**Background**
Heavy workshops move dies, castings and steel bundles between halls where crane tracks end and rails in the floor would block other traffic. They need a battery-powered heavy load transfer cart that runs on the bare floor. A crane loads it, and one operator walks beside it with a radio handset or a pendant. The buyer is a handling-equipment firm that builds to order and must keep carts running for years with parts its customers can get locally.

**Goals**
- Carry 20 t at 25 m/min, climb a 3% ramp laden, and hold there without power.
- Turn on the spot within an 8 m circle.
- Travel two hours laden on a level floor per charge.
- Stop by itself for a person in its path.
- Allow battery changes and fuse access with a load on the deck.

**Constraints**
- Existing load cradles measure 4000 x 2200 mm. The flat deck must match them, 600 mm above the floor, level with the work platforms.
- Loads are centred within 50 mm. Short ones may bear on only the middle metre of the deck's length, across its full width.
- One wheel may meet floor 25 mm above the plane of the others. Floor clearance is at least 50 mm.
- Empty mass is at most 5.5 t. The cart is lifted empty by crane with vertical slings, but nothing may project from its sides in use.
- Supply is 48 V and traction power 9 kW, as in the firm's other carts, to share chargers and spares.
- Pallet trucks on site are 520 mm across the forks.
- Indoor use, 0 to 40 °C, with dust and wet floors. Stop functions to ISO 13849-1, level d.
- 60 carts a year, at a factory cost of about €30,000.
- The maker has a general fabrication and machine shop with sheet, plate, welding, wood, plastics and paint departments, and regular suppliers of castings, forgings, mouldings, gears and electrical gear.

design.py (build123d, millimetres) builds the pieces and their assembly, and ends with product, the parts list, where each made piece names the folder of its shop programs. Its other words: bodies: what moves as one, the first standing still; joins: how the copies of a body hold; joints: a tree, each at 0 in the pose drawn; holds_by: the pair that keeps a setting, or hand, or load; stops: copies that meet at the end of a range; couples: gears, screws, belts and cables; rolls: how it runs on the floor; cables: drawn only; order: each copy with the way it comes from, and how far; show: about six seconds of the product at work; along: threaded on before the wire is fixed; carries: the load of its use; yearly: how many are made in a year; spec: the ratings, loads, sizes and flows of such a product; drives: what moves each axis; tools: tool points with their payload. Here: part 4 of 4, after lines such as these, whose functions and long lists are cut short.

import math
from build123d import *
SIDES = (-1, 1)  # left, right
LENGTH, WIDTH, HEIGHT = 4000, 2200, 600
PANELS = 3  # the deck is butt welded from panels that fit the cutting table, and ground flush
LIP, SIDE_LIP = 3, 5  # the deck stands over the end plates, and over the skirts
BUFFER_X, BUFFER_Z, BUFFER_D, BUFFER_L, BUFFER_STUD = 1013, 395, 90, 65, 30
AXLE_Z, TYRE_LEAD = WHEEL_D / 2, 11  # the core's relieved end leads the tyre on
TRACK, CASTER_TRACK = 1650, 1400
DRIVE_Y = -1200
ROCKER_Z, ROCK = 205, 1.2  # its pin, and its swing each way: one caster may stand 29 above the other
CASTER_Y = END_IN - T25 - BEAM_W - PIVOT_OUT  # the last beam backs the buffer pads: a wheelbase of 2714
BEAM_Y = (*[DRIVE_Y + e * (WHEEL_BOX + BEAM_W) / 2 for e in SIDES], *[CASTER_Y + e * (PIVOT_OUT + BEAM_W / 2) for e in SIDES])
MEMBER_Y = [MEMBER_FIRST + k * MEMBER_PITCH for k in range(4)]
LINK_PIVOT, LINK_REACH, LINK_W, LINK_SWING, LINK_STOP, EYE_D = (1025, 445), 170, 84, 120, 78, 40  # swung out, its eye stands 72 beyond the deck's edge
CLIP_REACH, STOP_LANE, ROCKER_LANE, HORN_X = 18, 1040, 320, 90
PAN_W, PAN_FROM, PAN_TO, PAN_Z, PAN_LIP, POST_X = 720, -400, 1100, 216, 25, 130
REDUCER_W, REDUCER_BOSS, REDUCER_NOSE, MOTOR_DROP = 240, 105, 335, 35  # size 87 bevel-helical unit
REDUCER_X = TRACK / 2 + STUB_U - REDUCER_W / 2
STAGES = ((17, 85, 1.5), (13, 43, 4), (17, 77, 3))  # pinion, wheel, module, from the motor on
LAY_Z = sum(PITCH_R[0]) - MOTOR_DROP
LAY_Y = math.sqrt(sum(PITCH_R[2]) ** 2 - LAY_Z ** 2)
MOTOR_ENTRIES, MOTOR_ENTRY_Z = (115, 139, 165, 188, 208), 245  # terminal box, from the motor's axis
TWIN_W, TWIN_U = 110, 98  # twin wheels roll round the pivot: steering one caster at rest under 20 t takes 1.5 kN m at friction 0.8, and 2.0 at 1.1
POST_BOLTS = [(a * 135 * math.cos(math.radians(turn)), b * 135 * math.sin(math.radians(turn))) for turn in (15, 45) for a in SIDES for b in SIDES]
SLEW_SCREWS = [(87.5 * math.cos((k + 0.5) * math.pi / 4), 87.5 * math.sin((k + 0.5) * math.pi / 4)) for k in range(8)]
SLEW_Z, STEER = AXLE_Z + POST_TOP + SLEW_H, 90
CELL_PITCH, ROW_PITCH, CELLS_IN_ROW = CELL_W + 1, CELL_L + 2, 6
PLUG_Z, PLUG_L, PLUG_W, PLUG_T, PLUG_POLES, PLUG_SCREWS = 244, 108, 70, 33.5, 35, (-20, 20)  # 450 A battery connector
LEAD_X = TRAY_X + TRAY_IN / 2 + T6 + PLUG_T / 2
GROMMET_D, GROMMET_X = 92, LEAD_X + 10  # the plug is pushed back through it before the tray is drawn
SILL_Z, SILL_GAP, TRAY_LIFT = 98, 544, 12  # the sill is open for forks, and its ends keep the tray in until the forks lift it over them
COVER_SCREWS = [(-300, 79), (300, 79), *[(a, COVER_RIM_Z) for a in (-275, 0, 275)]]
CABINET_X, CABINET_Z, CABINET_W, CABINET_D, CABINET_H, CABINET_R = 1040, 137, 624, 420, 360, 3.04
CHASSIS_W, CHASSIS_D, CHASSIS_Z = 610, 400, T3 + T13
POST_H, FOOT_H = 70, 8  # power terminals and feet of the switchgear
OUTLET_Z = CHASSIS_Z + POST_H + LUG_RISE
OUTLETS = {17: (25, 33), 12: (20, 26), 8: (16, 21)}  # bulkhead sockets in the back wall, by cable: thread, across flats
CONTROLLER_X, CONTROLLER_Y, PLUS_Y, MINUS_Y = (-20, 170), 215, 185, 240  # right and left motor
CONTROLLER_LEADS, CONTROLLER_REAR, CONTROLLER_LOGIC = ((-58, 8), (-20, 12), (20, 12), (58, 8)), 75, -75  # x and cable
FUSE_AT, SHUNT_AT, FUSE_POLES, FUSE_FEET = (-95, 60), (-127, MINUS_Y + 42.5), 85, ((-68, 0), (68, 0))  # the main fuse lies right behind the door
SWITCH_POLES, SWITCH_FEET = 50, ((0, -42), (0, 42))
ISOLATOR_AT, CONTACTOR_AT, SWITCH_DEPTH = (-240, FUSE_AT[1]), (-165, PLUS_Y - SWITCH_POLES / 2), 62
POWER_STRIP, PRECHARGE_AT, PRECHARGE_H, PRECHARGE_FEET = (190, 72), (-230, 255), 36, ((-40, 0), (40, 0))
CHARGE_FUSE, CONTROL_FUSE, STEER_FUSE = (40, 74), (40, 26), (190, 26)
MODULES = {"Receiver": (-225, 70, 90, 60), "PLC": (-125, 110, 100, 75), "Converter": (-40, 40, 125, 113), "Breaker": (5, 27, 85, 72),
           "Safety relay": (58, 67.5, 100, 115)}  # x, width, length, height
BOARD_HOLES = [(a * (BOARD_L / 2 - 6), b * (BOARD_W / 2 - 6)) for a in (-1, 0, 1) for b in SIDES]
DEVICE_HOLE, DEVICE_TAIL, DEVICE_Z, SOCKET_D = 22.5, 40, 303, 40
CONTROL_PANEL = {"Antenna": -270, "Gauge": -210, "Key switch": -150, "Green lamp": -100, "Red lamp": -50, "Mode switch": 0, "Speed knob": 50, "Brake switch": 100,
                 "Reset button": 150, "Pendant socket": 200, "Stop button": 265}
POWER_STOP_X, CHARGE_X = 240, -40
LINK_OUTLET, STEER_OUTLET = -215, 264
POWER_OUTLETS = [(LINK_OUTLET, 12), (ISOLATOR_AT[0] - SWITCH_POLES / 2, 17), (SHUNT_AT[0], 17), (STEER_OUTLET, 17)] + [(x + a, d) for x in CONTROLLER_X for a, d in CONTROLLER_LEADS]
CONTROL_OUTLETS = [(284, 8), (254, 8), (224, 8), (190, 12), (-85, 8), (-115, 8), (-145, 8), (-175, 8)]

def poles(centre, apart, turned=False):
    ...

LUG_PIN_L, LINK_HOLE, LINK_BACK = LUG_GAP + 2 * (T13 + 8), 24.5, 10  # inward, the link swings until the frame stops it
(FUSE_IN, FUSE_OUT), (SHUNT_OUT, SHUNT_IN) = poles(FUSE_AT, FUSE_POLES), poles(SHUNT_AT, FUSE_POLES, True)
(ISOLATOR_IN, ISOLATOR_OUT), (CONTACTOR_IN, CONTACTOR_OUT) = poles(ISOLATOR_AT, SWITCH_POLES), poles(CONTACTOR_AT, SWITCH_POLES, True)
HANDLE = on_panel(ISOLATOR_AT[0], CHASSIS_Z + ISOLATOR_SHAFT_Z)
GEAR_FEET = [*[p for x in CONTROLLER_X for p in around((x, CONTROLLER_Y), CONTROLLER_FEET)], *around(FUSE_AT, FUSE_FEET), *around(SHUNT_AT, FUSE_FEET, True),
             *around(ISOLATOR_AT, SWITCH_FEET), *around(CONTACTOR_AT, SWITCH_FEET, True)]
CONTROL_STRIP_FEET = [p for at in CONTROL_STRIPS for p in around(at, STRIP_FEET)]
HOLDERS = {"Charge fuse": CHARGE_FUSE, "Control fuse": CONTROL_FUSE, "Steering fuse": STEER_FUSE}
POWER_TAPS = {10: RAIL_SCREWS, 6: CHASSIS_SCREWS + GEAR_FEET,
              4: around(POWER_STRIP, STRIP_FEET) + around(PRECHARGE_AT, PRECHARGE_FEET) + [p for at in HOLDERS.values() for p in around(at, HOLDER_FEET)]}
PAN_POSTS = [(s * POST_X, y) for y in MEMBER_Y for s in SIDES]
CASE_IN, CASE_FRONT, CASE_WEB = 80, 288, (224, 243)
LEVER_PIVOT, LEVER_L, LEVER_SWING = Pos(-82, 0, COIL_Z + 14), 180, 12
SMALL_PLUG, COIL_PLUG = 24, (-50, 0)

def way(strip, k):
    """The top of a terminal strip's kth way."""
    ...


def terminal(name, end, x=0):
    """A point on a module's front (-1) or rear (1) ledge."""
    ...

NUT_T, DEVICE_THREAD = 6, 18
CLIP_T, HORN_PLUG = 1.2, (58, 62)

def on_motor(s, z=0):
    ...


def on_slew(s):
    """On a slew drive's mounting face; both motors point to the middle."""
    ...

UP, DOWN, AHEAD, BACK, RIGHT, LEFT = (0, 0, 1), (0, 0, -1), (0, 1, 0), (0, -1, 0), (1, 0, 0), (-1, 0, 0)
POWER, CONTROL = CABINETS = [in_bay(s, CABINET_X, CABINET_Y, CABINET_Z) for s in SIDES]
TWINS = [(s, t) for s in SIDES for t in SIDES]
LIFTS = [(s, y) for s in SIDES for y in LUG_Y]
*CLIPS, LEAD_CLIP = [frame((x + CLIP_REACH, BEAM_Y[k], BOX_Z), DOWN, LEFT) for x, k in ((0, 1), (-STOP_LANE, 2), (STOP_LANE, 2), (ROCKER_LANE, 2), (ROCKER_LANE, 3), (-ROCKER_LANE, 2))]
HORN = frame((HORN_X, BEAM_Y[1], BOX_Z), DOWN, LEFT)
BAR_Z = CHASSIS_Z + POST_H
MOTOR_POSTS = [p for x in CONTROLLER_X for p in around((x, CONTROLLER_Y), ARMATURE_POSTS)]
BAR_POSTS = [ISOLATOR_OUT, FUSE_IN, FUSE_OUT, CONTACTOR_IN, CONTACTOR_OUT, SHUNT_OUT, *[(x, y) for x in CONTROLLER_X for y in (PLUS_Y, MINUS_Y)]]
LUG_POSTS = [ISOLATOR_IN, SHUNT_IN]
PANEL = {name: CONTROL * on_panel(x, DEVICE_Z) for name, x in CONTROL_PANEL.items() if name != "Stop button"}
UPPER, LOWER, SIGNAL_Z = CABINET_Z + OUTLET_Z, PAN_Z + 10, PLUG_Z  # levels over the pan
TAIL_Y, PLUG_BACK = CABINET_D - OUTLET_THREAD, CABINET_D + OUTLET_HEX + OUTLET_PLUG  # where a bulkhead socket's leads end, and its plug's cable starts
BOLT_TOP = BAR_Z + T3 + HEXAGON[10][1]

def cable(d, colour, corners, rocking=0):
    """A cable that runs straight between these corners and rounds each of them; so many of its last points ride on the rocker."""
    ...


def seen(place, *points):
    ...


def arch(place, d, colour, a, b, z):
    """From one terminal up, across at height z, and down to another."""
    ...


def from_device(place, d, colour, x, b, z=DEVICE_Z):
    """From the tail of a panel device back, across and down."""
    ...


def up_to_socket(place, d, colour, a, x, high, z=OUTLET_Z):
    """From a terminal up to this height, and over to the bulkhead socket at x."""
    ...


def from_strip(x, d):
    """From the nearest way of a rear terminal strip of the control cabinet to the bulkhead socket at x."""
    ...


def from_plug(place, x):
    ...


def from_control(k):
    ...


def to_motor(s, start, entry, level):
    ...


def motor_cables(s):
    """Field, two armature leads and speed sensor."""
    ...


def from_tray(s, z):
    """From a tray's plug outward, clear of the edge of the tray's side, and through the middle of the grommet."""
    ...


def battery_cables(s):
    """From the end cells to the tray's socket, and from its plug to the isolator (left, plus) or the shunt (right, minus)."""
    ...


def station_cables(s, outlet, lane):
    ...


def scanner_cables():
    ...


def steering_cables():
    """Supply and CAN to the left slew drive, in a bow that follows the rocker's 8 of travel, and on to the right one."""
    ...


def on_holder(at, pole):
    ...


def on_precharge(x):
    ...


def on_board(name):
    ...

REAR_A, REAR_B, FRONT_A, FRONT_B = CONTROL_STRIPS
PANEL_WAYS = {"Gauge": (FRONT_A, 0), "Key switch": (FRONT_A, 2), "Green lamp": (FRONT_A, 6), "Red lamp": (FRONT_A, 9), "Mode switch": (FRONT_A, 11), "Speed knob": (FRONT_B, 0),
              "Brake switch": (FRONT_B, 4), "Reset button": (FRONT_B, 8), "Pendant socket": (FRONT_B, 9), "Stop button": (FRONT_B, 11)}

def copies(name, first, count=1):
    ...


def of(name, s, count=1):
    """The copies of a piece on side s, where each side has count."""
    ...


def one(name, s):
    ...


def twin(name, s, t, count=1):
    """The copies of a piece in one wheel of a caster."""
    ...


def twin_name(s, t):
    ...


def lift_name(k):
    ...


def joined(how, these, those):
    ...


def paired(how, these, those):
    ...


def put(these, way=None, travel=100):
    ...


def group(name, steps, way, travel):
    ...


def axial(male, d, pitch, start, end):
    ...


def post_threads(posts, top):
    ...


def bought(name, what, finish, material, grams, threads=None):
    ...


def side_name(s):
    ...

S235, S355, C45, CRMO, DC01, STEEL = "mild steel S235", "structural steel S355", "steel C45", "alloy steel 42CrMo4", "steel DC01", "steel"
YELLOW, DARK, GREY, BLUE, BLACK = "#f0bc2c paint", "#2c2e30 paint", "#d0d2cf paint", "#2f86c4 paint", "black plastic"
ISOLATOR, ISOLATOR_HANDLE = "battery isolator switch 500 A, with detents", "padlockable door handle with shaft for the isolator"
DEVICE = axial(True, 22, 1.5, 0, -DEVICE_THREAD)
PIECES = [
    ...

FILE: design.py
    bought("Contactor", "DC contactor 500 A with mirror contact, coil 24 V 12 W", "#55585c plastic", "PBT-GF30", 1300, post_threads(poles((0, 0), SWITCH_POLES), POST_H)),
    bought("Precharge unit", "precharge unit 48 V: resistor 22 ohm and relay, coil 24 V 1 W", "aluminium", "aluminium", 220),
    bought("Isolator", ISOLATOR, BLACK, "PBT-GF30", 680, post_threads(poles((0, 0), SWITCH_POLES), POST_H)),
    bought("Isolator cam", ISOLATOR, BLACK, "PBT-GF30", 20),
    bought("Handle plate", ISOLATOR_HANDLE, "yellow plastic", "PA6", 35),
    bought("Isolator handle", ISOLATOR_HANDLE, "red plastic", "PA6", 70),
    bought("Charging socket", "keyed charging socket 48 V 60 A with pilot contact and cap", "#2a56a8 plastic", "PA6", 180, axial(True, SOCKET_D, 1.5, 0, -DEVICE_THREAD)),
    bought("Socket nut", "lock nut M40 x 1.5", BLACK, "PA6", 10, axial(False, SOCKET_D, 1.5, 0, NUT_T)),
    bought("Terminal strip", "terminal strip, 12 groups of plug-in terminals, 20 A", "#8a8d90 plastic", "PA6", 160),
    bought("DIN rail", "top-hat rail EN 60715 35 x 7.5 x 400", "zinc steel", STEEL, 140),
    bought("Receiver", "radio remote receiver 433 MHz, 24 V 3 W, with two stop relays and rail clip", "#e07820 plastic", "PC", 250),
    bought("PLC", "PLC 24 V 12 W, 16 inputs, 12 outputs, CAN, with rail clip", "#4a5560 plastic", "PC", 450),
    bought("Converter", "DC converter 48 V to 24 V 240 W, with rail clip", "aluminium", "aluminium", 760),
    bought("Breaker", "DC circuit breaker 10 A, with rail clip", "white plastic", "PA6", 180),
    bought("Safety relay", "configurable two-channel safety relay unit PL e, 24 V 4 W, 20 inputs, monitored reset, force-guided outputs 6 A, with rail clip", "#f0d020 plastic", "PC", 450),
    bought("Board spacer", "nylon spacer 4.2 x 8 x 8", "white plastic", "PA6", 0.3),
    *[bought(n, what, finish, "PA6", grams, DEVICE) for n, what, finish, grams in (
        ("Stop button", "emergency stop button 22 mm, two normally closed contacts, IP67", "red plastic", 70), ("Key switch", "key switch 22 mm", "chrome", 70),
        ("Mode switch", "selector switch 22 mm, pendant or radio, three changeover contacts", BLACK, 50), ("Brake switch", "spring-return switch 22 mm, brake release", BLACK, 50),
        ("Speed knob", "potentiometer 22 mm, 10 k", BLACK, 45), ("Green lamp", "pilot lamp 22 mm, 24 V 0.5 W, green", "green plastic", 25),
        ("Red lamp", "pilot lamp 22 mm, 24 V 0.5 W, red", "red plastic", 25), ("Reset button", "push button 22 mm", "blue plastic", 45),
        ("Pendant socket", "keyed socket 22 mm, 12 pins", "chrome", 50), ("Gauge", "battery gauge 48 V, for a 22 mm hole", BLACK, 70),
        ("Antenna", "puck antenna 433 MHz", BLACK, 50), ("Flasher", "flashing sounder 22 mm, 24 V 3 W, IP67", "#f08a1c plastic", 70))],
    bought("Panel nut", "lock nut M22 x 1.5", BLACK, "PA6", 3, axial(False, 22, 1.5, 0, NUT_T)),
    bought("Scanner", "safety laser scanner 24 V 4 W, two safety outputs, two switched field sets to 3 m", BLACK, "PC", 350),
    bought("Horn", "disc horn 24 V 36 W", DARK, STEEL, 280),
    bought("Cable clip", "P-clip for an 8 mm cable", "zinc steel", STEEL, 6),
    bought("Lead clip", "P-clip for a 17 mm cable", "zinc steel", STEEL, 11)]

BEAMS, DECK, ENDS = copies("Cross beam", 1, len(BEAM_Y)), copies("Deck panel", 1, PANELS), copies("End plate", 1, 2)
MEMBERS, STRINGER, SHORT = copies("Cross member", 1, len(MEMBER_Y)), ["Stringer-1"], ["Short stringer-1"]
MOTOR_FIXED, MOTOR_TURNING = ("Motor stator", "Brake plate", "Brake coil", "Fan cowl"), ("Motor rotor", "Brake hub", "Brake disc", "Motor fan")
ROCKER = {"Rocker plate": 1, "Rocker web": 2, "Rocker bush": 2, "Slew case": 2, "Slew screw": 2 * len(SLEW_SCREWS)}
CASTER = {"Caster post": 1, "Slew ring": 1, "Caster bolt": len(POST_BOLTS), "Caster axle": 1, "Wheel bearing cone": 4, "Outer spacer": 3, "Caster nut": 2, "Caster set screw": 2}
CELLS, LINKS = 2 * CELLS_IN_ROW, 2 * (CELLS_IN_ROW - 1)
SHELLS, LIFT = {-1: "Power cabinet-1", 1: "Control cabinet-1"}, CABINET_H + 20


def clinched(s):
    """What is pressed into a cabinet's walls; the last two sit in the back wall."""
    return of("Door standoff", s, 6) + copies("Handle nut", 1, 2 * (s < 0)) + of("Lid nut", s, 4)


def side_bodies(s):
    n = side_name(s)
    return {f"{n} wheel": [one(p, s) for p in ("Drive axle", "Wheel key", "Reducer key", "Drive wheel", "Drive tread", "Axle sleeve", "Stub ring", "Reducer output", "End washer", "Retaining bolt")]
            + of("Axle bearing inner", s, 2) + of("Axle nut", s, 2),
            f"{n} lay shaft": of("Reducer lay shaft", s), f"{n} bevel shaft": of("Reducer bevel shaft", s),
            f"{n} rotor": [one(p, s) for p in (*MOTOR_TURNING, "Reducer input")],
            f"{n} brake lever": of("Brake lever", s), f"{n} caster": [c for p, count in CASTER.items() for c in of(p, s, count)],
            **{twin_name(s, t): twin("Caster wheel", s, t) + twin("Caster tread", s, t) + twin("Wheel bearing cup", s, t, 2) + twin("Wheel seal", s, t, 2) for t in SIDES}}


def side_joins(s):
    """All welds are MAG fillets, but for the butt welds between deck panels and between skirts."""
    # the butt welds' edges are bevelled with a grinder, but drawn and cut square
    girder, walls, rails, skirt, short_skirt = of("Girder", s), of("Bay wall", s, 3), of("Rail", s, 4), of("Skirt", s), of("Drive skirt", s)
    cheeks, seats, brackets, blocks, stops = (of(n, s, 2) for n in ("Drive cheek", "Axle seat", "End bracket", "Bearing block", "Rocker stop"))
    tie, lugs, pins, pads = of("Caster cheek", s), of("Lifting lug", s, 4), of("Lug pin", s, 4), [one("Buffer pad", s), f"Buffer pad-{3 + (s > 0)}"]
    return [*joined("weld", girder, BEAMS[1:3] + MEMBERS + walls + DECK), *joined("weld", cheeks + seats, BEAMS[:2]), *paired("weld", cheeks, seats),
            *paired("weld", of("Shear block", s, 4), [seats[0]] * 2 + [seats[1]] * 2), *joined("weld", of("Torque lug", s, 2) + brackets, BEAMS[:1]),
            *joined("weld", tie, [*BEAMS[2:], DECK[2], *stops]), *joined("weld", brackets, [ENDS[0], DECK[0]]), *joined("weld", cheeks, DECK[:1]),
            *joined("weld", lugs[:2], [brackets[1], DECK[0], *pins[:2]]), *joined("weld", lugs[2:], [*tie, DECK[2], *pins[2:]]),
            *paired("weld", rails, [walls[0], walls[1], walls[1], walls[2]]), *paired("weld", walls, [DECK[k] for k in (1, 1, 2)]),
            *joined("weld", skirt, [*BEAMS[2:], *walls, ENDS[1], *DECK[1:], one("Stop bracket", s), *short_skirt, *lugs[2:]]),
            *joined("weld", short_skirt, [*BEAMS[:2], ENDS[0], DECK[0], *lugs[:2]]), *paired("weld", pads, ENDS),
            [one("Pivot lug", s), BEAMS[2 + (s > 0)], "weld"], [one("Scanner hanger", s), BEAMS[3 * (s > 0)], "weld"],
            *joined("press", of("Drive axle", s), [one("Drive wheel", s), *of("Axle bearing inner", s, 2)]), [one("Drive tread", s), one("Drive wheel", s), "press"],
            *paired("press", of("Axle seal", s, 2), blocks), [one("Cap seal", s), one("Seal cap", s), "press"], [one("Rubber bush", s), one("Torque arm", s), "press"],
            [one("Rocker web", s), "Rocker plate-1", "weld"], [one("Rocker bush", s), one("Rocker web", s), "press"], [one("Caster axle", s), one("Caster post", s), "press"],
            *[j for t in SIDES for j in joined("press", twin("Caster wheel", s, t), twin("Wheel bearing cup", s, t, 2) + twin("Wheel seal", s, t, 2))],
            *paired("press", of("Caster tread", s, 2), of("Caster wheel", s, 2)), *joined("press", of("Service cover", s), of("Cover pin", s, 2)),
            *joined("weld", of("Battery tray", s), of("Tray wall", s, 2)), *joined("rests", of("Cell", s, CELLS), of("Battery tray", s)),
            *joined("glue", of("Battery tray", s), of("Cell packing", s, 2)), *paired("weld", of("Weld nut", s, 2), rails[2:]), [one("Grommet", s), walls[2], "snap"],
            [one("Battery plug", s), one("Battery socket", s), "press"],  # held by its sprung contacts, and pulled by hand
            *joined("weld", [SHELLS[s]], of("Cabinet side", s, 2)), *joined("press", [SHELLS[s]], clinched(s)),
            [one("Lid gasket", s), one("Cabinet lid", s), "glue"], [one("Door gasket", s), one("Cabinet door", s), "glue"]]


def side_joints(s):
    n, x = side_name(s), s * REDUCER_X
    hinge = lambda name, on, at, axis: {"name": f"{n} {name}", "type": "hinge", "on": on, "moves": f"{n} {name}", "at": list(at), "axis": list(axis)}
    return [hinge("wheel", "frame", (s * TRACK / 2, DRIVE_Y, AXLE_Z), RIGHT), hinge("lay shaft", "frame", (x, DRIVE_Y + LAY_Y, AXLE_Z + LAY_Z), RIGHT),
            hinge("bevel shaft", "frame", (x, DRIVE_Y + CASE_FRONT, AXLE_Z + LAY_Z), AHEAD), hinge("rotor", "frame", (x, DRIVE_Y + REDUCER_NOSE, AXLE_Z - MOTOR_DROP), AHEAD),
            {**hinge("brake lever", "frame", (on_motor(s) * LEVER_PIVOT).position, (0, 0, -s)), "range": [0, LEVER_SWING], "holds_by": [one("Brake coil", s), one("Brake lever", s)]},
            {**hinge("caster", "rocker", on_slew(s).position, UP), "name": f"{n} swivel", "range": [-STEER, STEER]},
            *[hinge(f"{side} caster wheel", f"{n} caster", (s * (CASTER_TRACK / 2 + t * TWIN_U), CASTER_Y, AXLE_Z), RIGHT) for side, t in (("inner", -1), ("outer", 1))]]


def lift_joint(k):
    s, y = LIFTS[k]
    return {"name": lift_name(k), "type": "hinge", "on": "frame", "moves": lift_name(k), "at": [s * LINK_PIVOT[0], y, LINK_PIVOT[1]], "axis": [0, -s, 0], "range": [-LINK_BACK, LINK_SWING], "slack": True}


def side_couples(s):
    n, train = side_name(s), (("wheel", "output"), ("lay shaft", "lay shaft"), ("bevel shaft", "bevel shaft"), ("rotor", "input"))
    return [{"follows": f"{n} {fast[0]}", "drive": f"{n} {slow[0]}", "ratio": sense * wheel / pinion, "between": [one(f"Reducer {fast[1]}", s), one(f"Reducer {slow[1]}", s)], "unit": True}
            for slow, fast, (pinion, wheel, _), sense in zip(train, train[1:], STAGES[::-1], (-1, -1, -1))]


def both(name, count=1):
    return copies(name, 1, 2 * count)


def frame_steps():
    steps = [put(both("Girder")), put(MEMBERS, UP, 320), put(BEAMS[1:3], UP, 320), put(both("Drive cheek", 2) + both("Caster cheek"), UP, 320), put(BEAMS[::3], UP, 320),
             put(both("Axle seat", 2), DOWN, 100), put(both("Shear block", 4), DOWN, 50), put(both("Torque lug", 2), UP, 320), put(STRINGER + SHORT, UP, 320),
             put(both("End bracket", 2) + both("Rocker stop", 2), UP, 320), put(both("Pivot lug") + both("Scanner hanger"), DOWN, 200), put(both("Bay wall", 3), UP, 600)]
    for k, (s, _) in enumerate(LIFTS):
        (first, second), pins = copies("Lifting lug", 1 + 2 * k, 2), copies("Lug pin", 1 + 2 * k, 2)
        steps += group(lift_name(k), [put([first]), put(pins, AHEAD, 80), put([f"Lifting link-{k + 1}"], AHEAD, 60), put([second], AHEAD, 40)], (s, 0, 0), 150)
    for s in SIDES:
        steps += [put(of("Rail", s, 4), (s, 0, 0), 520), put(of("Weld nut", s, 2), DOWN, 50)]
    for e, end, name in zip((-1, 1), ENDS, ("drive end", "caster end")):
        steps += group(name, [put([end]), put(of("Buffer pad", e, 2), (0, -e, 0), 50)], (0, e, 0), 100)
    for s in SIDES:
        steps += [put(of("Drive skirt", s), (s, 0, 0)), *group(f"{side_name(s)} skirt", [put(of("Skirt", s)), put(of("Stop bracket", s), (-s, 0, 0), 60)], (s, 0, 0), 100)]
    return steps + [put([panel], UP) for panel in DECK]


def drive_steps(s):
    n, out, inward = side_name(s), (s, 0, 0), (-s, 0, 0)
    steps = [put(of("Drive axle", s)), put(of("Stub ring", s), inward, 220), put(of("Wheel key", s) + of("Reducer key", s), UP, 40),
             *group(f"{n} drive wheel", [put(of("Drive wheel", s)), put(of("Drive tread", s), out, 220)], out, 330), put(of("Axle sleeve", s), out, 130)]
    for k, way in enumerate((inward, out)):
        block, seal, inner, outer, nut = (of(p, s, 2)[k:k + 1] for p in ("Bearing block", "Axle seal", "Axle bearing inner", "Axle bearing outer", "Axle nut"))
        steps += [*group(f"{n} block {k + 1}", [put(block), put(seal, way, 100), put(of("Angle nipple", s, 2)[k:k + 1], DOWN, 30)], way, 330), put(inner + outer, way, 310), put(nut, way, 270)]
    steps += [*group(f"{n} seal cap", [put(of("Seal cap", s)), put(of("Cap seal", s), out, 50)], inward, 270), put(of("Blind cap", s), out, 50),
              put(of("Cap bolt", s, 8)[:4] + of("Grease valve", s, 2)[:1], inward, 40), put(of("Cap bolt", s, 8)[4:] + of("Grease valve", s, 2)[1:], out, 40),
              put(of("Block shim", s, 2), UP, 20),
              *group(f"{n} gearmotor", [put([one(f"Reducer {p}", s) for p in ("case", "output", "lay shaft", "bevel shaft", "input")]),
                                        put([one(p, s) for p in MOTOR_FIXED + MOTOR_TURNING] + of("Motor bearing", s, 2) + of("Brake lever", s), AHEAD, 80), put(of("Motor bolt", s, 4), AHEAD, 50),
                                        *group(f"{n} torque arm", [put(of("Torque arm", s)), put(of("Rubber bush", s), inward, 50)], inward, 50), put(of("Arm bolt", s, 4), inward, 60)], inward, 220),
              put(of("End washer", s), inward, 40), put(of("Retaining bolt", s), inward, 110)]
    return [*group(f"{n} drive", steps, DOWN, 450), put(of("Block washer", s, 4), DOWN, 220), put(of("Block bolt", s, 4), DOWN, 290), put(of("Clevis bolt", s), inward, 120),
            put(of("Clevis nut", s), out, 40)]


def caster_steps(s):
    n, out, inward = side_name(s), (s, 0, 0), (-s, 0, 0)
    spacers = of("Outer spacer", s, 3)
    steps = [put(of("Slew case", s) + of("Slew ring", s), DOWN, 100), put(of("Slew screw", s, len(SLEW_SCREWS)), DOWN, 130),
             *group(f"{n} post", [put(of("Caster post", s)), put(of("Caster axle", s), out, 230)], DOWN, 60), put(of("Caster bolt", s, len(POST_BOLTS)), DOWN, 70), put(spacers[:1], inward, 170)]
    for t, spacer in zip(SIDES, spacers[1:]):
        wheel = [put(twin("Caster wheel", s, t)), put(twin("Caster tread", s, t), RIGHT, 120)]
        for k, way in enumerate((LEFT, RIGHT)):
            cup, cone, seal = (twin(p, s, t, 2)[k:k + 1] for p in ("Wheel bearing cup", "Wheel bearing cone", "Wheel seal"))
            wheel += [put(cup + cone, way, 50), put(seal, way, 30)]
        steps += [*group(twin_name(s, t), wheel, (t, 0, 0), 150), put([spacer], (t, 0, 0), 60), put(twin("Caster nut", s, t), (t, 0, 0), 40), put(twin("Caster set screw", s, t), (0, t, 0), 20)]
    return steps


def rocker_steps():
    steps = [put(["Rocker plate-1"])]
    for e in SIDES:
        steps += [put(of("Rocker web", e), (0, e, 0), 50), put(of("Rocker bush", e), (0, e, 0), 50)]
    return [*group("rocker", steps + caster_steps(-1) + caster_steps(1), DOWN, 500), put(["Rocker pin-1"], BACK, 640), put(["Keeper plate-1"], RIGHT, 40), put(both("Keeper bolt"), BACK, 50)]


def cabinet_steps(s, chassis_copy, outlets, devices, nuts, inside):
    out, inward = (s, 0, 0), (-s, 0, 0)
    mine = lambda kind: [c for d, (m, _) in OUTLETS.items() for c in copies(f"{kind} M{m}", 1 + (s > 0) * sum(size == d for _, size in POWER_OUTLETS), sum(size == d for _, size in outlets))]
    steps = [put([SHELLS[s]]), put(clinched(s)[:-2], inward, 20), put(clinched(s)[-2:], out, 20), put(of("Cabinet side", s, 2), UP, LIFT),
             put([chassis_copy], UP, LIFT), put(of("Chassis screw", s, 4), DOWN, 30),
             put(mine("Bulkhead socket"), inward, 30), put(mine("Bulkhead nut"), out, 20), *inside, put(devices, out, 70), put(nuts, inward, 45),
             *group(f"{side_name(s)} lid", [put(of("Cabinet lid", s)), put(of("Lid gasket", s), DOWN, 40)], UP, 40),
             put(of("Lid screw", s, 4)[:2], out, 20), put(of("Lid screw", s, 4)[2:], inward, 20),
             *group(f"{side_name(s)} door", [put(of("Cabinet door", s)), put(of("Door gasket", s), inward, 20)], out, 30), put(of("Door screw", s, 6), out, 20)]
    return [*group(f"{side_name(s)} cabinet", steps, out, 540), put(of("Cabinet bolt", s, 4), DOWN, 100), {"put": mine("Cable plug"), "path": [[-s * 25, 0, 0], [0, 0, -150]]}]


def battery_steps(s):
    """A pallet truck brings the tray in over the sill and lowers it onto the rails."""
    name, out = f"{side_name(s)} battery", (s, 0, 0)
    steps = [put(of("Battery tray", s)), put(of("Tray wall", s, 2), UP, 400), put(of("Battery socket", s), out), put(of("Socket screw", s, 2), out),
             put(of("Cell packing", s, 2), UP, 400), put(of("Cell", s, CELLS), UP, 400), put(of("Cell link", s, LINKS) + of("Tray fuse", s) + of("Battery lug", s, 2), UP, 30), put(of("Post bolt", s, 2 * CELLS), UP, 40)]
    return [{"put": of("Grommet", s), "path": [[0, -30, 0], [s * 150, 0, 0]]}, {"group": name, "steps": steps}, {"put": [f"@{name}"], "path": [[0, 0, TRAY_LIFT], [s * 540, 0, 0]]},
            *[{"put": of(p, s, 2), "path": [[0, 0, 30], [s * 150, 0, 0]]} for p in ("Tray washer", "Tray bolt")],
            {"put": of("Battery plug", s), "path": [[0, 40, 0], [s * (GROMMET_X - LEAD_X), 0, 0], [0, 290, 0], [0, 0, -250]]},
            *group(f"{side_name(s)} cover", [put(of("Service cover", s)), put(of("Cover pin", s, 2), out, 50)], out, 50), put(of("Cover screw", s, len(COVER_SCREWS)), out, 30)]


POWER_STEPS = [put(["Motor controller-1", "Motor controller-2", "Main fuse-1", "Shunt-1", "Contactor-1", "Precharge unit-1", "Terminal strip-1", *[f"{n}-1" for n in HOLDERS]], UP, LIFT),
               put(["Isolator-1", "Isolator cam-1"], UP, LIFT),
               put(copies("Switchgear screw", 1, len(GEAR_FEET)) + copies("Strip screw", 1, len(POWER_TAPS[4])), UP, LIFT),
               put(["Fuse bar-1", "Plus bar-1", "Minus bar-1", "Isolator bar-1", *copies("Battery lug", 5, 2), *copies("Motor lug", 1, 4)], UP, LIFT),
               put(copies("Terminal bolt", 1, len(BAR_POSTS + LUG_POSTS + MOTOR_POSTS)), UP, LIFT), put(["Handle plate-1", "Isolator handle-1"], LEFT, 70)]
CONTROL_STEPS = [put(["DIN rail-1", *copies("Terminal strip", 2, 4), *copies("Board spacer", 1, len(BOARD_HOLES))], UP, LIFT), put(["Relay board-1"], UP, LIFT),
                 put(copies("DIN screw", 1, 2) + copies("Strip screw", len(POWER_TAPS[4]) + 1, len(CONTROL_STRIP_FEET)) + copies("Board screw", 1, len(BOARD_HOLES)), UP, LIFT),
                 put([f"{n}-1" for n in MODULES], UP, LIFT)]
FITTING_STEPS = [*[step for s in SIDES for step in (put([one("Stop button", s), one("Flasher", s)], (s, 0, 0), 110),
                                                    put([f"Panel nut-{k + (s > 0)}" for k in (1, 5)], (-s, 0, 0), 40))],
                 put([*both("Scanner"), "Horn-1", *copies("Cable clip", 1, len(CLIPS)), "Lead clip-1", *copies("Pan post", 1, len(PAN_POSTS))], DOWN, 300), put(["Cable pan-1"], DOWN, 200),
                 put(copies("Pan washer", 1, len(PAN_POSTS)), DOWN, 200),
                 put([*both("Scanner screw", 2), *copies("Clip screw", 1, len(CLIPS) + 2), *copies("Pan bolt", 1, len(PAN_POSTS))], DOWN, 300)]
RATIO = math.prod(wheel / pinion for pinion, wheel, _ in STAGES)  # 74.9: 1500 rpm gives 20 rpm, or 25 m/min
MOTOR_TORQUE, EFFICIENCY, PAYLOAD = 28.6, 0.9, 20000
RATED = round(MOTOR_TORQUE * RATIO * EFFICIENCY, -2)
STEER_TORQUE, STEER_RATIO, STEER_EFFICIENCY = 2.39, 40 * 61, 0.36  # 3000 rpm gives 7.4 degrees a second
STEER_RATED = round(STEER_TORQUE * STEER_RATIO * STEER_EFFICIENCY, -2)
# The casters are steered first, and the wheels then run at the speeds that suit the curve. Turning on the spot under 20 t takes 11.6 kN m, of 15.7 rated.
SPOT_TURN = round(math.degrees(math.atan2(CASTER_Y - DRIVE_Y, CASTER_TRACK / 2)), 1)
RUN = 1000

product = {
    "name": "Trackless transfer cart",
    "yearly": 60,
    "pieces": {name: piece for entry in PIECES for name, piece in entry.items()},
    "bodies": {"frame": BEAMS, "rocker": [c for p, count in ROCKER.items() for c in copies(p, 1, count)], **side_bodies(-1), **side_bodies(1),
               **{lift_name(k): [f"Lifting link-{k + 1}"] for k in range(len(LIFTS))}, "isolator": ["Isolator handle-1", "Isolator cam-1"]},
    "joins": [*side_joins(-1), *side_joins(1), *paired("weld", DECK, DECK[1:]),
              *paired("weld", [*BEAMS, *ENDS, *STRINGER, *SHORT, *MEMBERS], [DECK[k] for k in (0, 0, 2, 2, 0, 2, 0, 0, 1, 1, 1, 2)]),
              *joined("weld", STRINGER, BEAMS[:2]), *joined("weld", SHORT, [BEAMS[0], ENDS[0]]), *joined("snap", [f"{n}-1" for n in MODULES], ["DIN rail-1"])],
    "joints": [{"name": "rocker", "type": "hinge", "on": "frame", "moves": "rocker", "at": [0, CASTER_Y, ROCKER_Z], "axis": list(AHEAD), "range": [-ROCK, ROCK], "holds_by": "load"},
               *side_joints(-1), *side_joints(1), *[lift_joint(k) for k in range(len(LIFTS))],
               {"name": "isolator", "type": "hinge", "on": "frame", "moves": "isolator", "at": list((POWER * HANDLE).position), "axis": list(LEFT), "range": [0, 90],
                "holds_by": ["Isolator-1", "Isolator cam-1"]}],
    "stops": [*[{"joint": "rocker", "at": -s * ROCK, "between": ["Rocker web-1", of("Rocker stop", s, 2)[0]]} for s in SIDES],
              *[{"joint": lift_name(k), "at": LINK_SWING, "between": [f"Lifting link-{k + 1}", f"Lug pin-{2 * k + 2}"]} for k in range(len(LIFTS))]],
    "couples": side_couples(-1) + side_couples(1),
    "drives": [{"joint": f"{side_name(s)} wheel", "by": [one("Motor stator", s), one("Motor rotor", s)], "rated": RATED, "peak": 2 * RATED, "speed": 120, "brake": True} for s in SIDES]
    + [{"joint": f"{side_name(s)} swivel", "by": [one("Slew case", s), one("Slew ring", s)], "rated": STEER_RATED, "peak": 2 * STEER_RATED, "speed": 7.4} for s in SIDES],
    "tools": [{"on": DECK[1], "at": [0, 0, HEIGHT], "payload_kg": PAYLOAD}],
    "carries": [{"on": DECK, "newtons": PAYLOAD * 9.81}],
    "rolls": {"along": list(AHEAD), "wheels": [[f"{side_name(s)} wheel", one("Drive tread", s)] for s in SIDES] + [[twin_name(s, t), *twin("Caster tread", s, t)] for s, t in TWINS]},
    # 48 V, 400 Ah, 220 A rated and 440 A peak: 24 cells in series, a 500 A fuse in the middle of each tray, 70 mm2, over both tray plugs (450 A); plus through isolator (500 A), main fuse (400 A)
    #   and contactor (500 A), minus through the shunt, to both controllers. With the isolator off, only its own inlet, under an insulated lug in the far corner, is live.
    #   Each controller (300 A) feeds its motor's armature over two 35 mm2 leads and its field over 2 x 1.5 mm2, and reads its speed sensor.
    # 48 V, 38 A rated: from the plus bar over the steering fuse (60 A) and the steering lead (2 x 10 mm2, CAN and enable) to both slew drives, which have their own drivers and encoders.
    # 48 V, 60 A: the charging socket, over the charge fuse (80 A) and 16 mm2, lies on the main fuse's output and the shunt's load side, so that the gauge counts the charge. Its pilot contact bars travel.
    # 48 V, 10 A: from the isolator's output over the control fuse (15 A), the link cable (24 cores) and the breaker to the gauge (with the shunt's sense pair), and over the key switch to the converter.
    # 24 V, 10 A, from the converter: safety relay, PLC, receiver and scanners; lamps, flashers, horn and precharge unit (PLC outputs); switches, pendant and charger pilot (PLC inputs).
    # Safety relay, on two channels with short-circuit detection: the four stop buttons, both scanners, and either the pendant's stop or the receiver's stop relays, as two contacts of
    #   the mode switch tell it; the third tells the PLC. Its outputs feed the relay board and the enable inputs of all four drives. It stays open until the reset button is pressed, and only
    #   closes if the contactor's mirror contact shows that it has dropped.
    # Scanners: a pair of opposite PLC outputs gives the leading one its long field and the trailing one its short field, so that the cart can be reset and backed away from an obstacle.
    # Relay board, dead unless the safety relay is closed: the PLC pulls K1 (contactor coil, 0.5 A) once the precharge unit has brought the controllers to 43 V, and K2 and K3 (one brake each, 2.1 A)
    #   for travel or for the brake switch. Zener clamps drop all three coils quickly. A dead cart is freed by the brakes' hand levers.
    # The PLC commands all four drives by CAN over the link cable. The frame is joined to neither pole.
    # Thin cables carry several cores, outward and return, but for the single wires on the power terminals, whose ring lugs are not drawn
    "cables": [
        *battery_cables(-1), *battery_cables(1),
        cable(17, "black", [p for s in SIDES for p in from_tray(s, PLUG_Z + PLUG_POLES / 2)[::-s]]),  # the two trays in series
        *motor_cables(-1), *motor_cables(1), *steering_cables(),
        *[cable(8, "black", to_motor(s, from_control(outlet), MOTOR_ENTRIES[4], UPPER)) for s, outlet in ((-1, 4), (1, 7))],  # brakes
        *station_cables(-1, 2, -40), *station_cables(1, 1, 250), *scanner_cables(),
        cable(8, "grey", [*from_control(6), (HORN_X, from_control(6)[-1][1], SIGNAL_Z), (HORN_X, PAN_FROM, SIGNAL_Z), *seen(HORN, (0, HORN_PLUG[0] + 60, HORN_PLUG[1]), (0, *HORN_PLUG))]),
        cable(12, "grey", [*from_control(3), (-90, from_control(3)[-1][1], UPPER), (-340, from_plug(POWER, LINK_OUTLET)[0][1], UPPER), from_plug(POWER, LINK_OUTLET)[0]]),  # link between the cabinets

        # power cabinet
        cable(12, "grey", seen(POWER, way(POWER_STRIP, 10), (*way(POWER_STRIP, 10)[:2], 245), (LINK_OUTLET, 220, 245), (LINK_OUTLET, 350, OUTLET_Z), (LINK_OUTLET, TAIL_Y, OUTLET_Z))),
        arch(POWER, 5, "red", (*ISOLATOR_OUT, BOLT_TOP), on_holder(CONTROL_FUSE, 0), 125), arch(POWER, 5, "red", on_holder(CONTROL_FUSE, 1), way(POWER_STRIP, 0), 75),
        arch(POWER, 5, "black", (CONTROLLER_X[0], MINUS_Y, BOLT_TOP), way(POWER_STRIP, 4), 150), arch(POWER, 8, "red", (*FUSE_OUT, BOLT_TOP), on_holder(CHARGE_FUSE, 0), 150),
        arch(POWER, 4, "grey", (*SHUNT_AT, BAR_Z - 6), way(POWER_STRIP, 6), 175),  # the shunt's sense pair
        arch(POWER, 5, "grey", (CONTACTOR_AT[0], CONTACTOR_AT[1] - COIL_PLUG[0], CHASSIS_Z + 40), way(POWER_STRIP, 2), 138),  # coil and mirror contact
        arch(POWER, 4, "red", (*CONTACTOR_IN, BOLT_TOP), on_precharge(-20), 130), arch(POWER, 4, "red", (*CONTACTOR_OUT, BOLT_TOP), on_precharge(0), 115), arch(POWER, 4, "grey", on_precharge(20), way(POWER_STRIP, 3), 190),
        *[arch(POWER, 6, "grey", (x, CONTROLLER_Y + CONTROLLER_LOGIC, BAR_Z), way(POWER_STRIP, k), 115) for x, k in zip(CONTROLLER_X, (1, 8))],
        arch(POWER, 6, "red", (CONTROLLER_X[1], PLUS_Y, BOLT_TOP), on_holder(STEER_FUSE, 1), 200), up_to_socket(POWER, 6, "red", on_holder(STEER_FUSE, 0), STEER_OUTLET + 6, 145),
        up_to_socket(POWER, 6, "black", (CONTROLLER_X[1], MINUS_Y, BOLT_TOP), STEER_OUTLET - 6, 135), up_to_socket(POWER, 5, "grey", way(POWER_STRIP, 9), STEER_OUTLET, 160, OUTLET_Z + 7),
        from_device(POWER, 5, "grey", POWER_STOP_X, way(POWER_STRIP, 7)), from_device(POWER, 5, "grey", CHARGE_X + 10, way(POWER_STRIP, 5), DEVICE_Z - 10),
        from_device(POWER, 8, "red", CHARGE_X - 9, on_holder(CHARGE_FUSE, 1)), from_device(POWER, 8, "black", CHARGE_X + 3, (*SHUNT_OUT, BOLT_TOP), DEVICE_Z + 9),
        # control cabinet
        *[from_strip(x, d) for x, d in CONTROL_OUTLETS], *[from_device(CONTROL, 4, "grey", CONTROL_PANEL[name], way(*at)) for name, at in PANEL_WAYS.items()],
        from_device(CONTROL, 4, "black", CONTROL_PANEL["Antenna"], terminal("Receiver", -1, -25)),
        arch(CONTROL, 5, "red", way(REAR_A, 0), terminal("Breaker", 1), 150), arch(CONTROL, 5, "red", terminal("Breaker", -1), way(FRONT_A, 1), 175),  # 48 V to gauge and key switch
        arch(CONTROL, 5, "red", way(FRONT_A, 3), terminal("Converter", -1, 10), 160), arch(CONTROL, 4, "grey", way(REAR_A, 3), way(FRONT_A, 5), 250),  # from the key switch; the gauge's sense pair
        arch(CONTROL, 5, "red", terminal("Converter", 1, 10), terminal("Safety relay", 1, -25), 170), arch(CONTROL, 5, "red", terminal("Converter", 1, -10), terminal("PLC", 1, 40), 150),
        arch(CONTROL, 5, "red", terminal("Safety relay", 1, 25), on_board("supply"), 140), arch(CONTROL, 6, "yellow", terminal("Safety relay", 1, 12), way(REAR_A, 2), 180),
        arch(CONTROL, 5, "yellow", terminal("Safety relay", 1, -12), way(REAR_B, 8), 185), arch(CONTROL, 6, "yellow", terminal("Safety relay", -1, 20), way(FRONT_B, 10), 150),
        arch(CONTROL, 5, "yellow", terminal("Safety relay", -1, -20), terminal("Receiver", 1, -20), 205), arch(CONTROL, 5, "yellow", terminal("Safety relay", -1), way(FRONT_A, 10), 190),
        arch(CONTROL, 6, "grey", terminal("Receiver", 1), terminal("PLC", 1, -45), 120), arch(CONTROL, 6, "grey", terminal("PLC", 1, -20), way(REAR_B, 5), 135),
        arch(CONTROL, 6, "grey", terminal("PLC", 1, 10), way(REAR_A, 1), 195), arch(CONTROL, 6, "grey", terminal("PLC", -1, -20), way(FRONT_A, 7), 120),
        arch(CONTROL, 6, "grey", terminal("PLC", -1, 20), way(FRONT_B, 2), 140), arch(CONTROL, 5, "grey", terminal("PLC", -1, 45), on_board("release"), 222),
        arch(CONTROL, 5, "grey", terminal("PLC", 1, 28), on_board("run"), 240), arch(CONTROL, 5, "grey", on_board("contactor"), way(REAR_A, 6), 75),
        arch(CONTROL, 5, "black", on_board("left brake"), way(REAR_B, 10), 215), arch(CONTROL, 5, "black", on_board("right brake"), way(REAR_B, 1), 230)],
    "order": [*frame_steps(), *drive_steps(-1), *drive_steps(1), *rocker_steps(), *FITTING_STEPS,
              *cabinet_steps(-1, "Power chassis-1", POWER_OUTLETS, ["Stop button-3", "Charging socket-1"], ["Panel nut-3", "Socket nut-1"], POWER_STEPS),
              put(copies("Handle screw", 1, 2), LEFT, 80),
              *cabinet_steps(1, "Control chassis-1", CONTROL_OUTLETS, ["Stop button-4", *[f"{n}-1" for n in PANEL]], ["Panel nut-4", *copies("Panel nut", 7, len(PANEL))], CONTROL_STEPS),
              *battery_steps(-1), *battery_steps(1), put(copies("Buffer", 1, 2), BACK, 50), put(copies("Buffer", 3, 2), AHEAD, 50)],
    "show": [{"move": {"roll": RUN}, "seconds": 2}, {"move": {"left swivel": -SPOT_TURN, "right swivel": SPOT_TURN}, "seconds": 1},
             {"move": {"left swivel": SPOT_TURN / 2, "right swivel": SPOT_TURN / 2}, "seconds": 1}, {"move": {"left swivel": 0, "right swivel": 0}, "seconds": 0.6}, {"move": {"roll": 0}, "seconds": 1.8}],
    "spec": {"size": [LENGTH + 2 * (BUFFER_L - LIP), WIDTH, HEIGHT], "grams": 4900000, "volts": 48, "watts": 9000, "run_hours": 2},
}
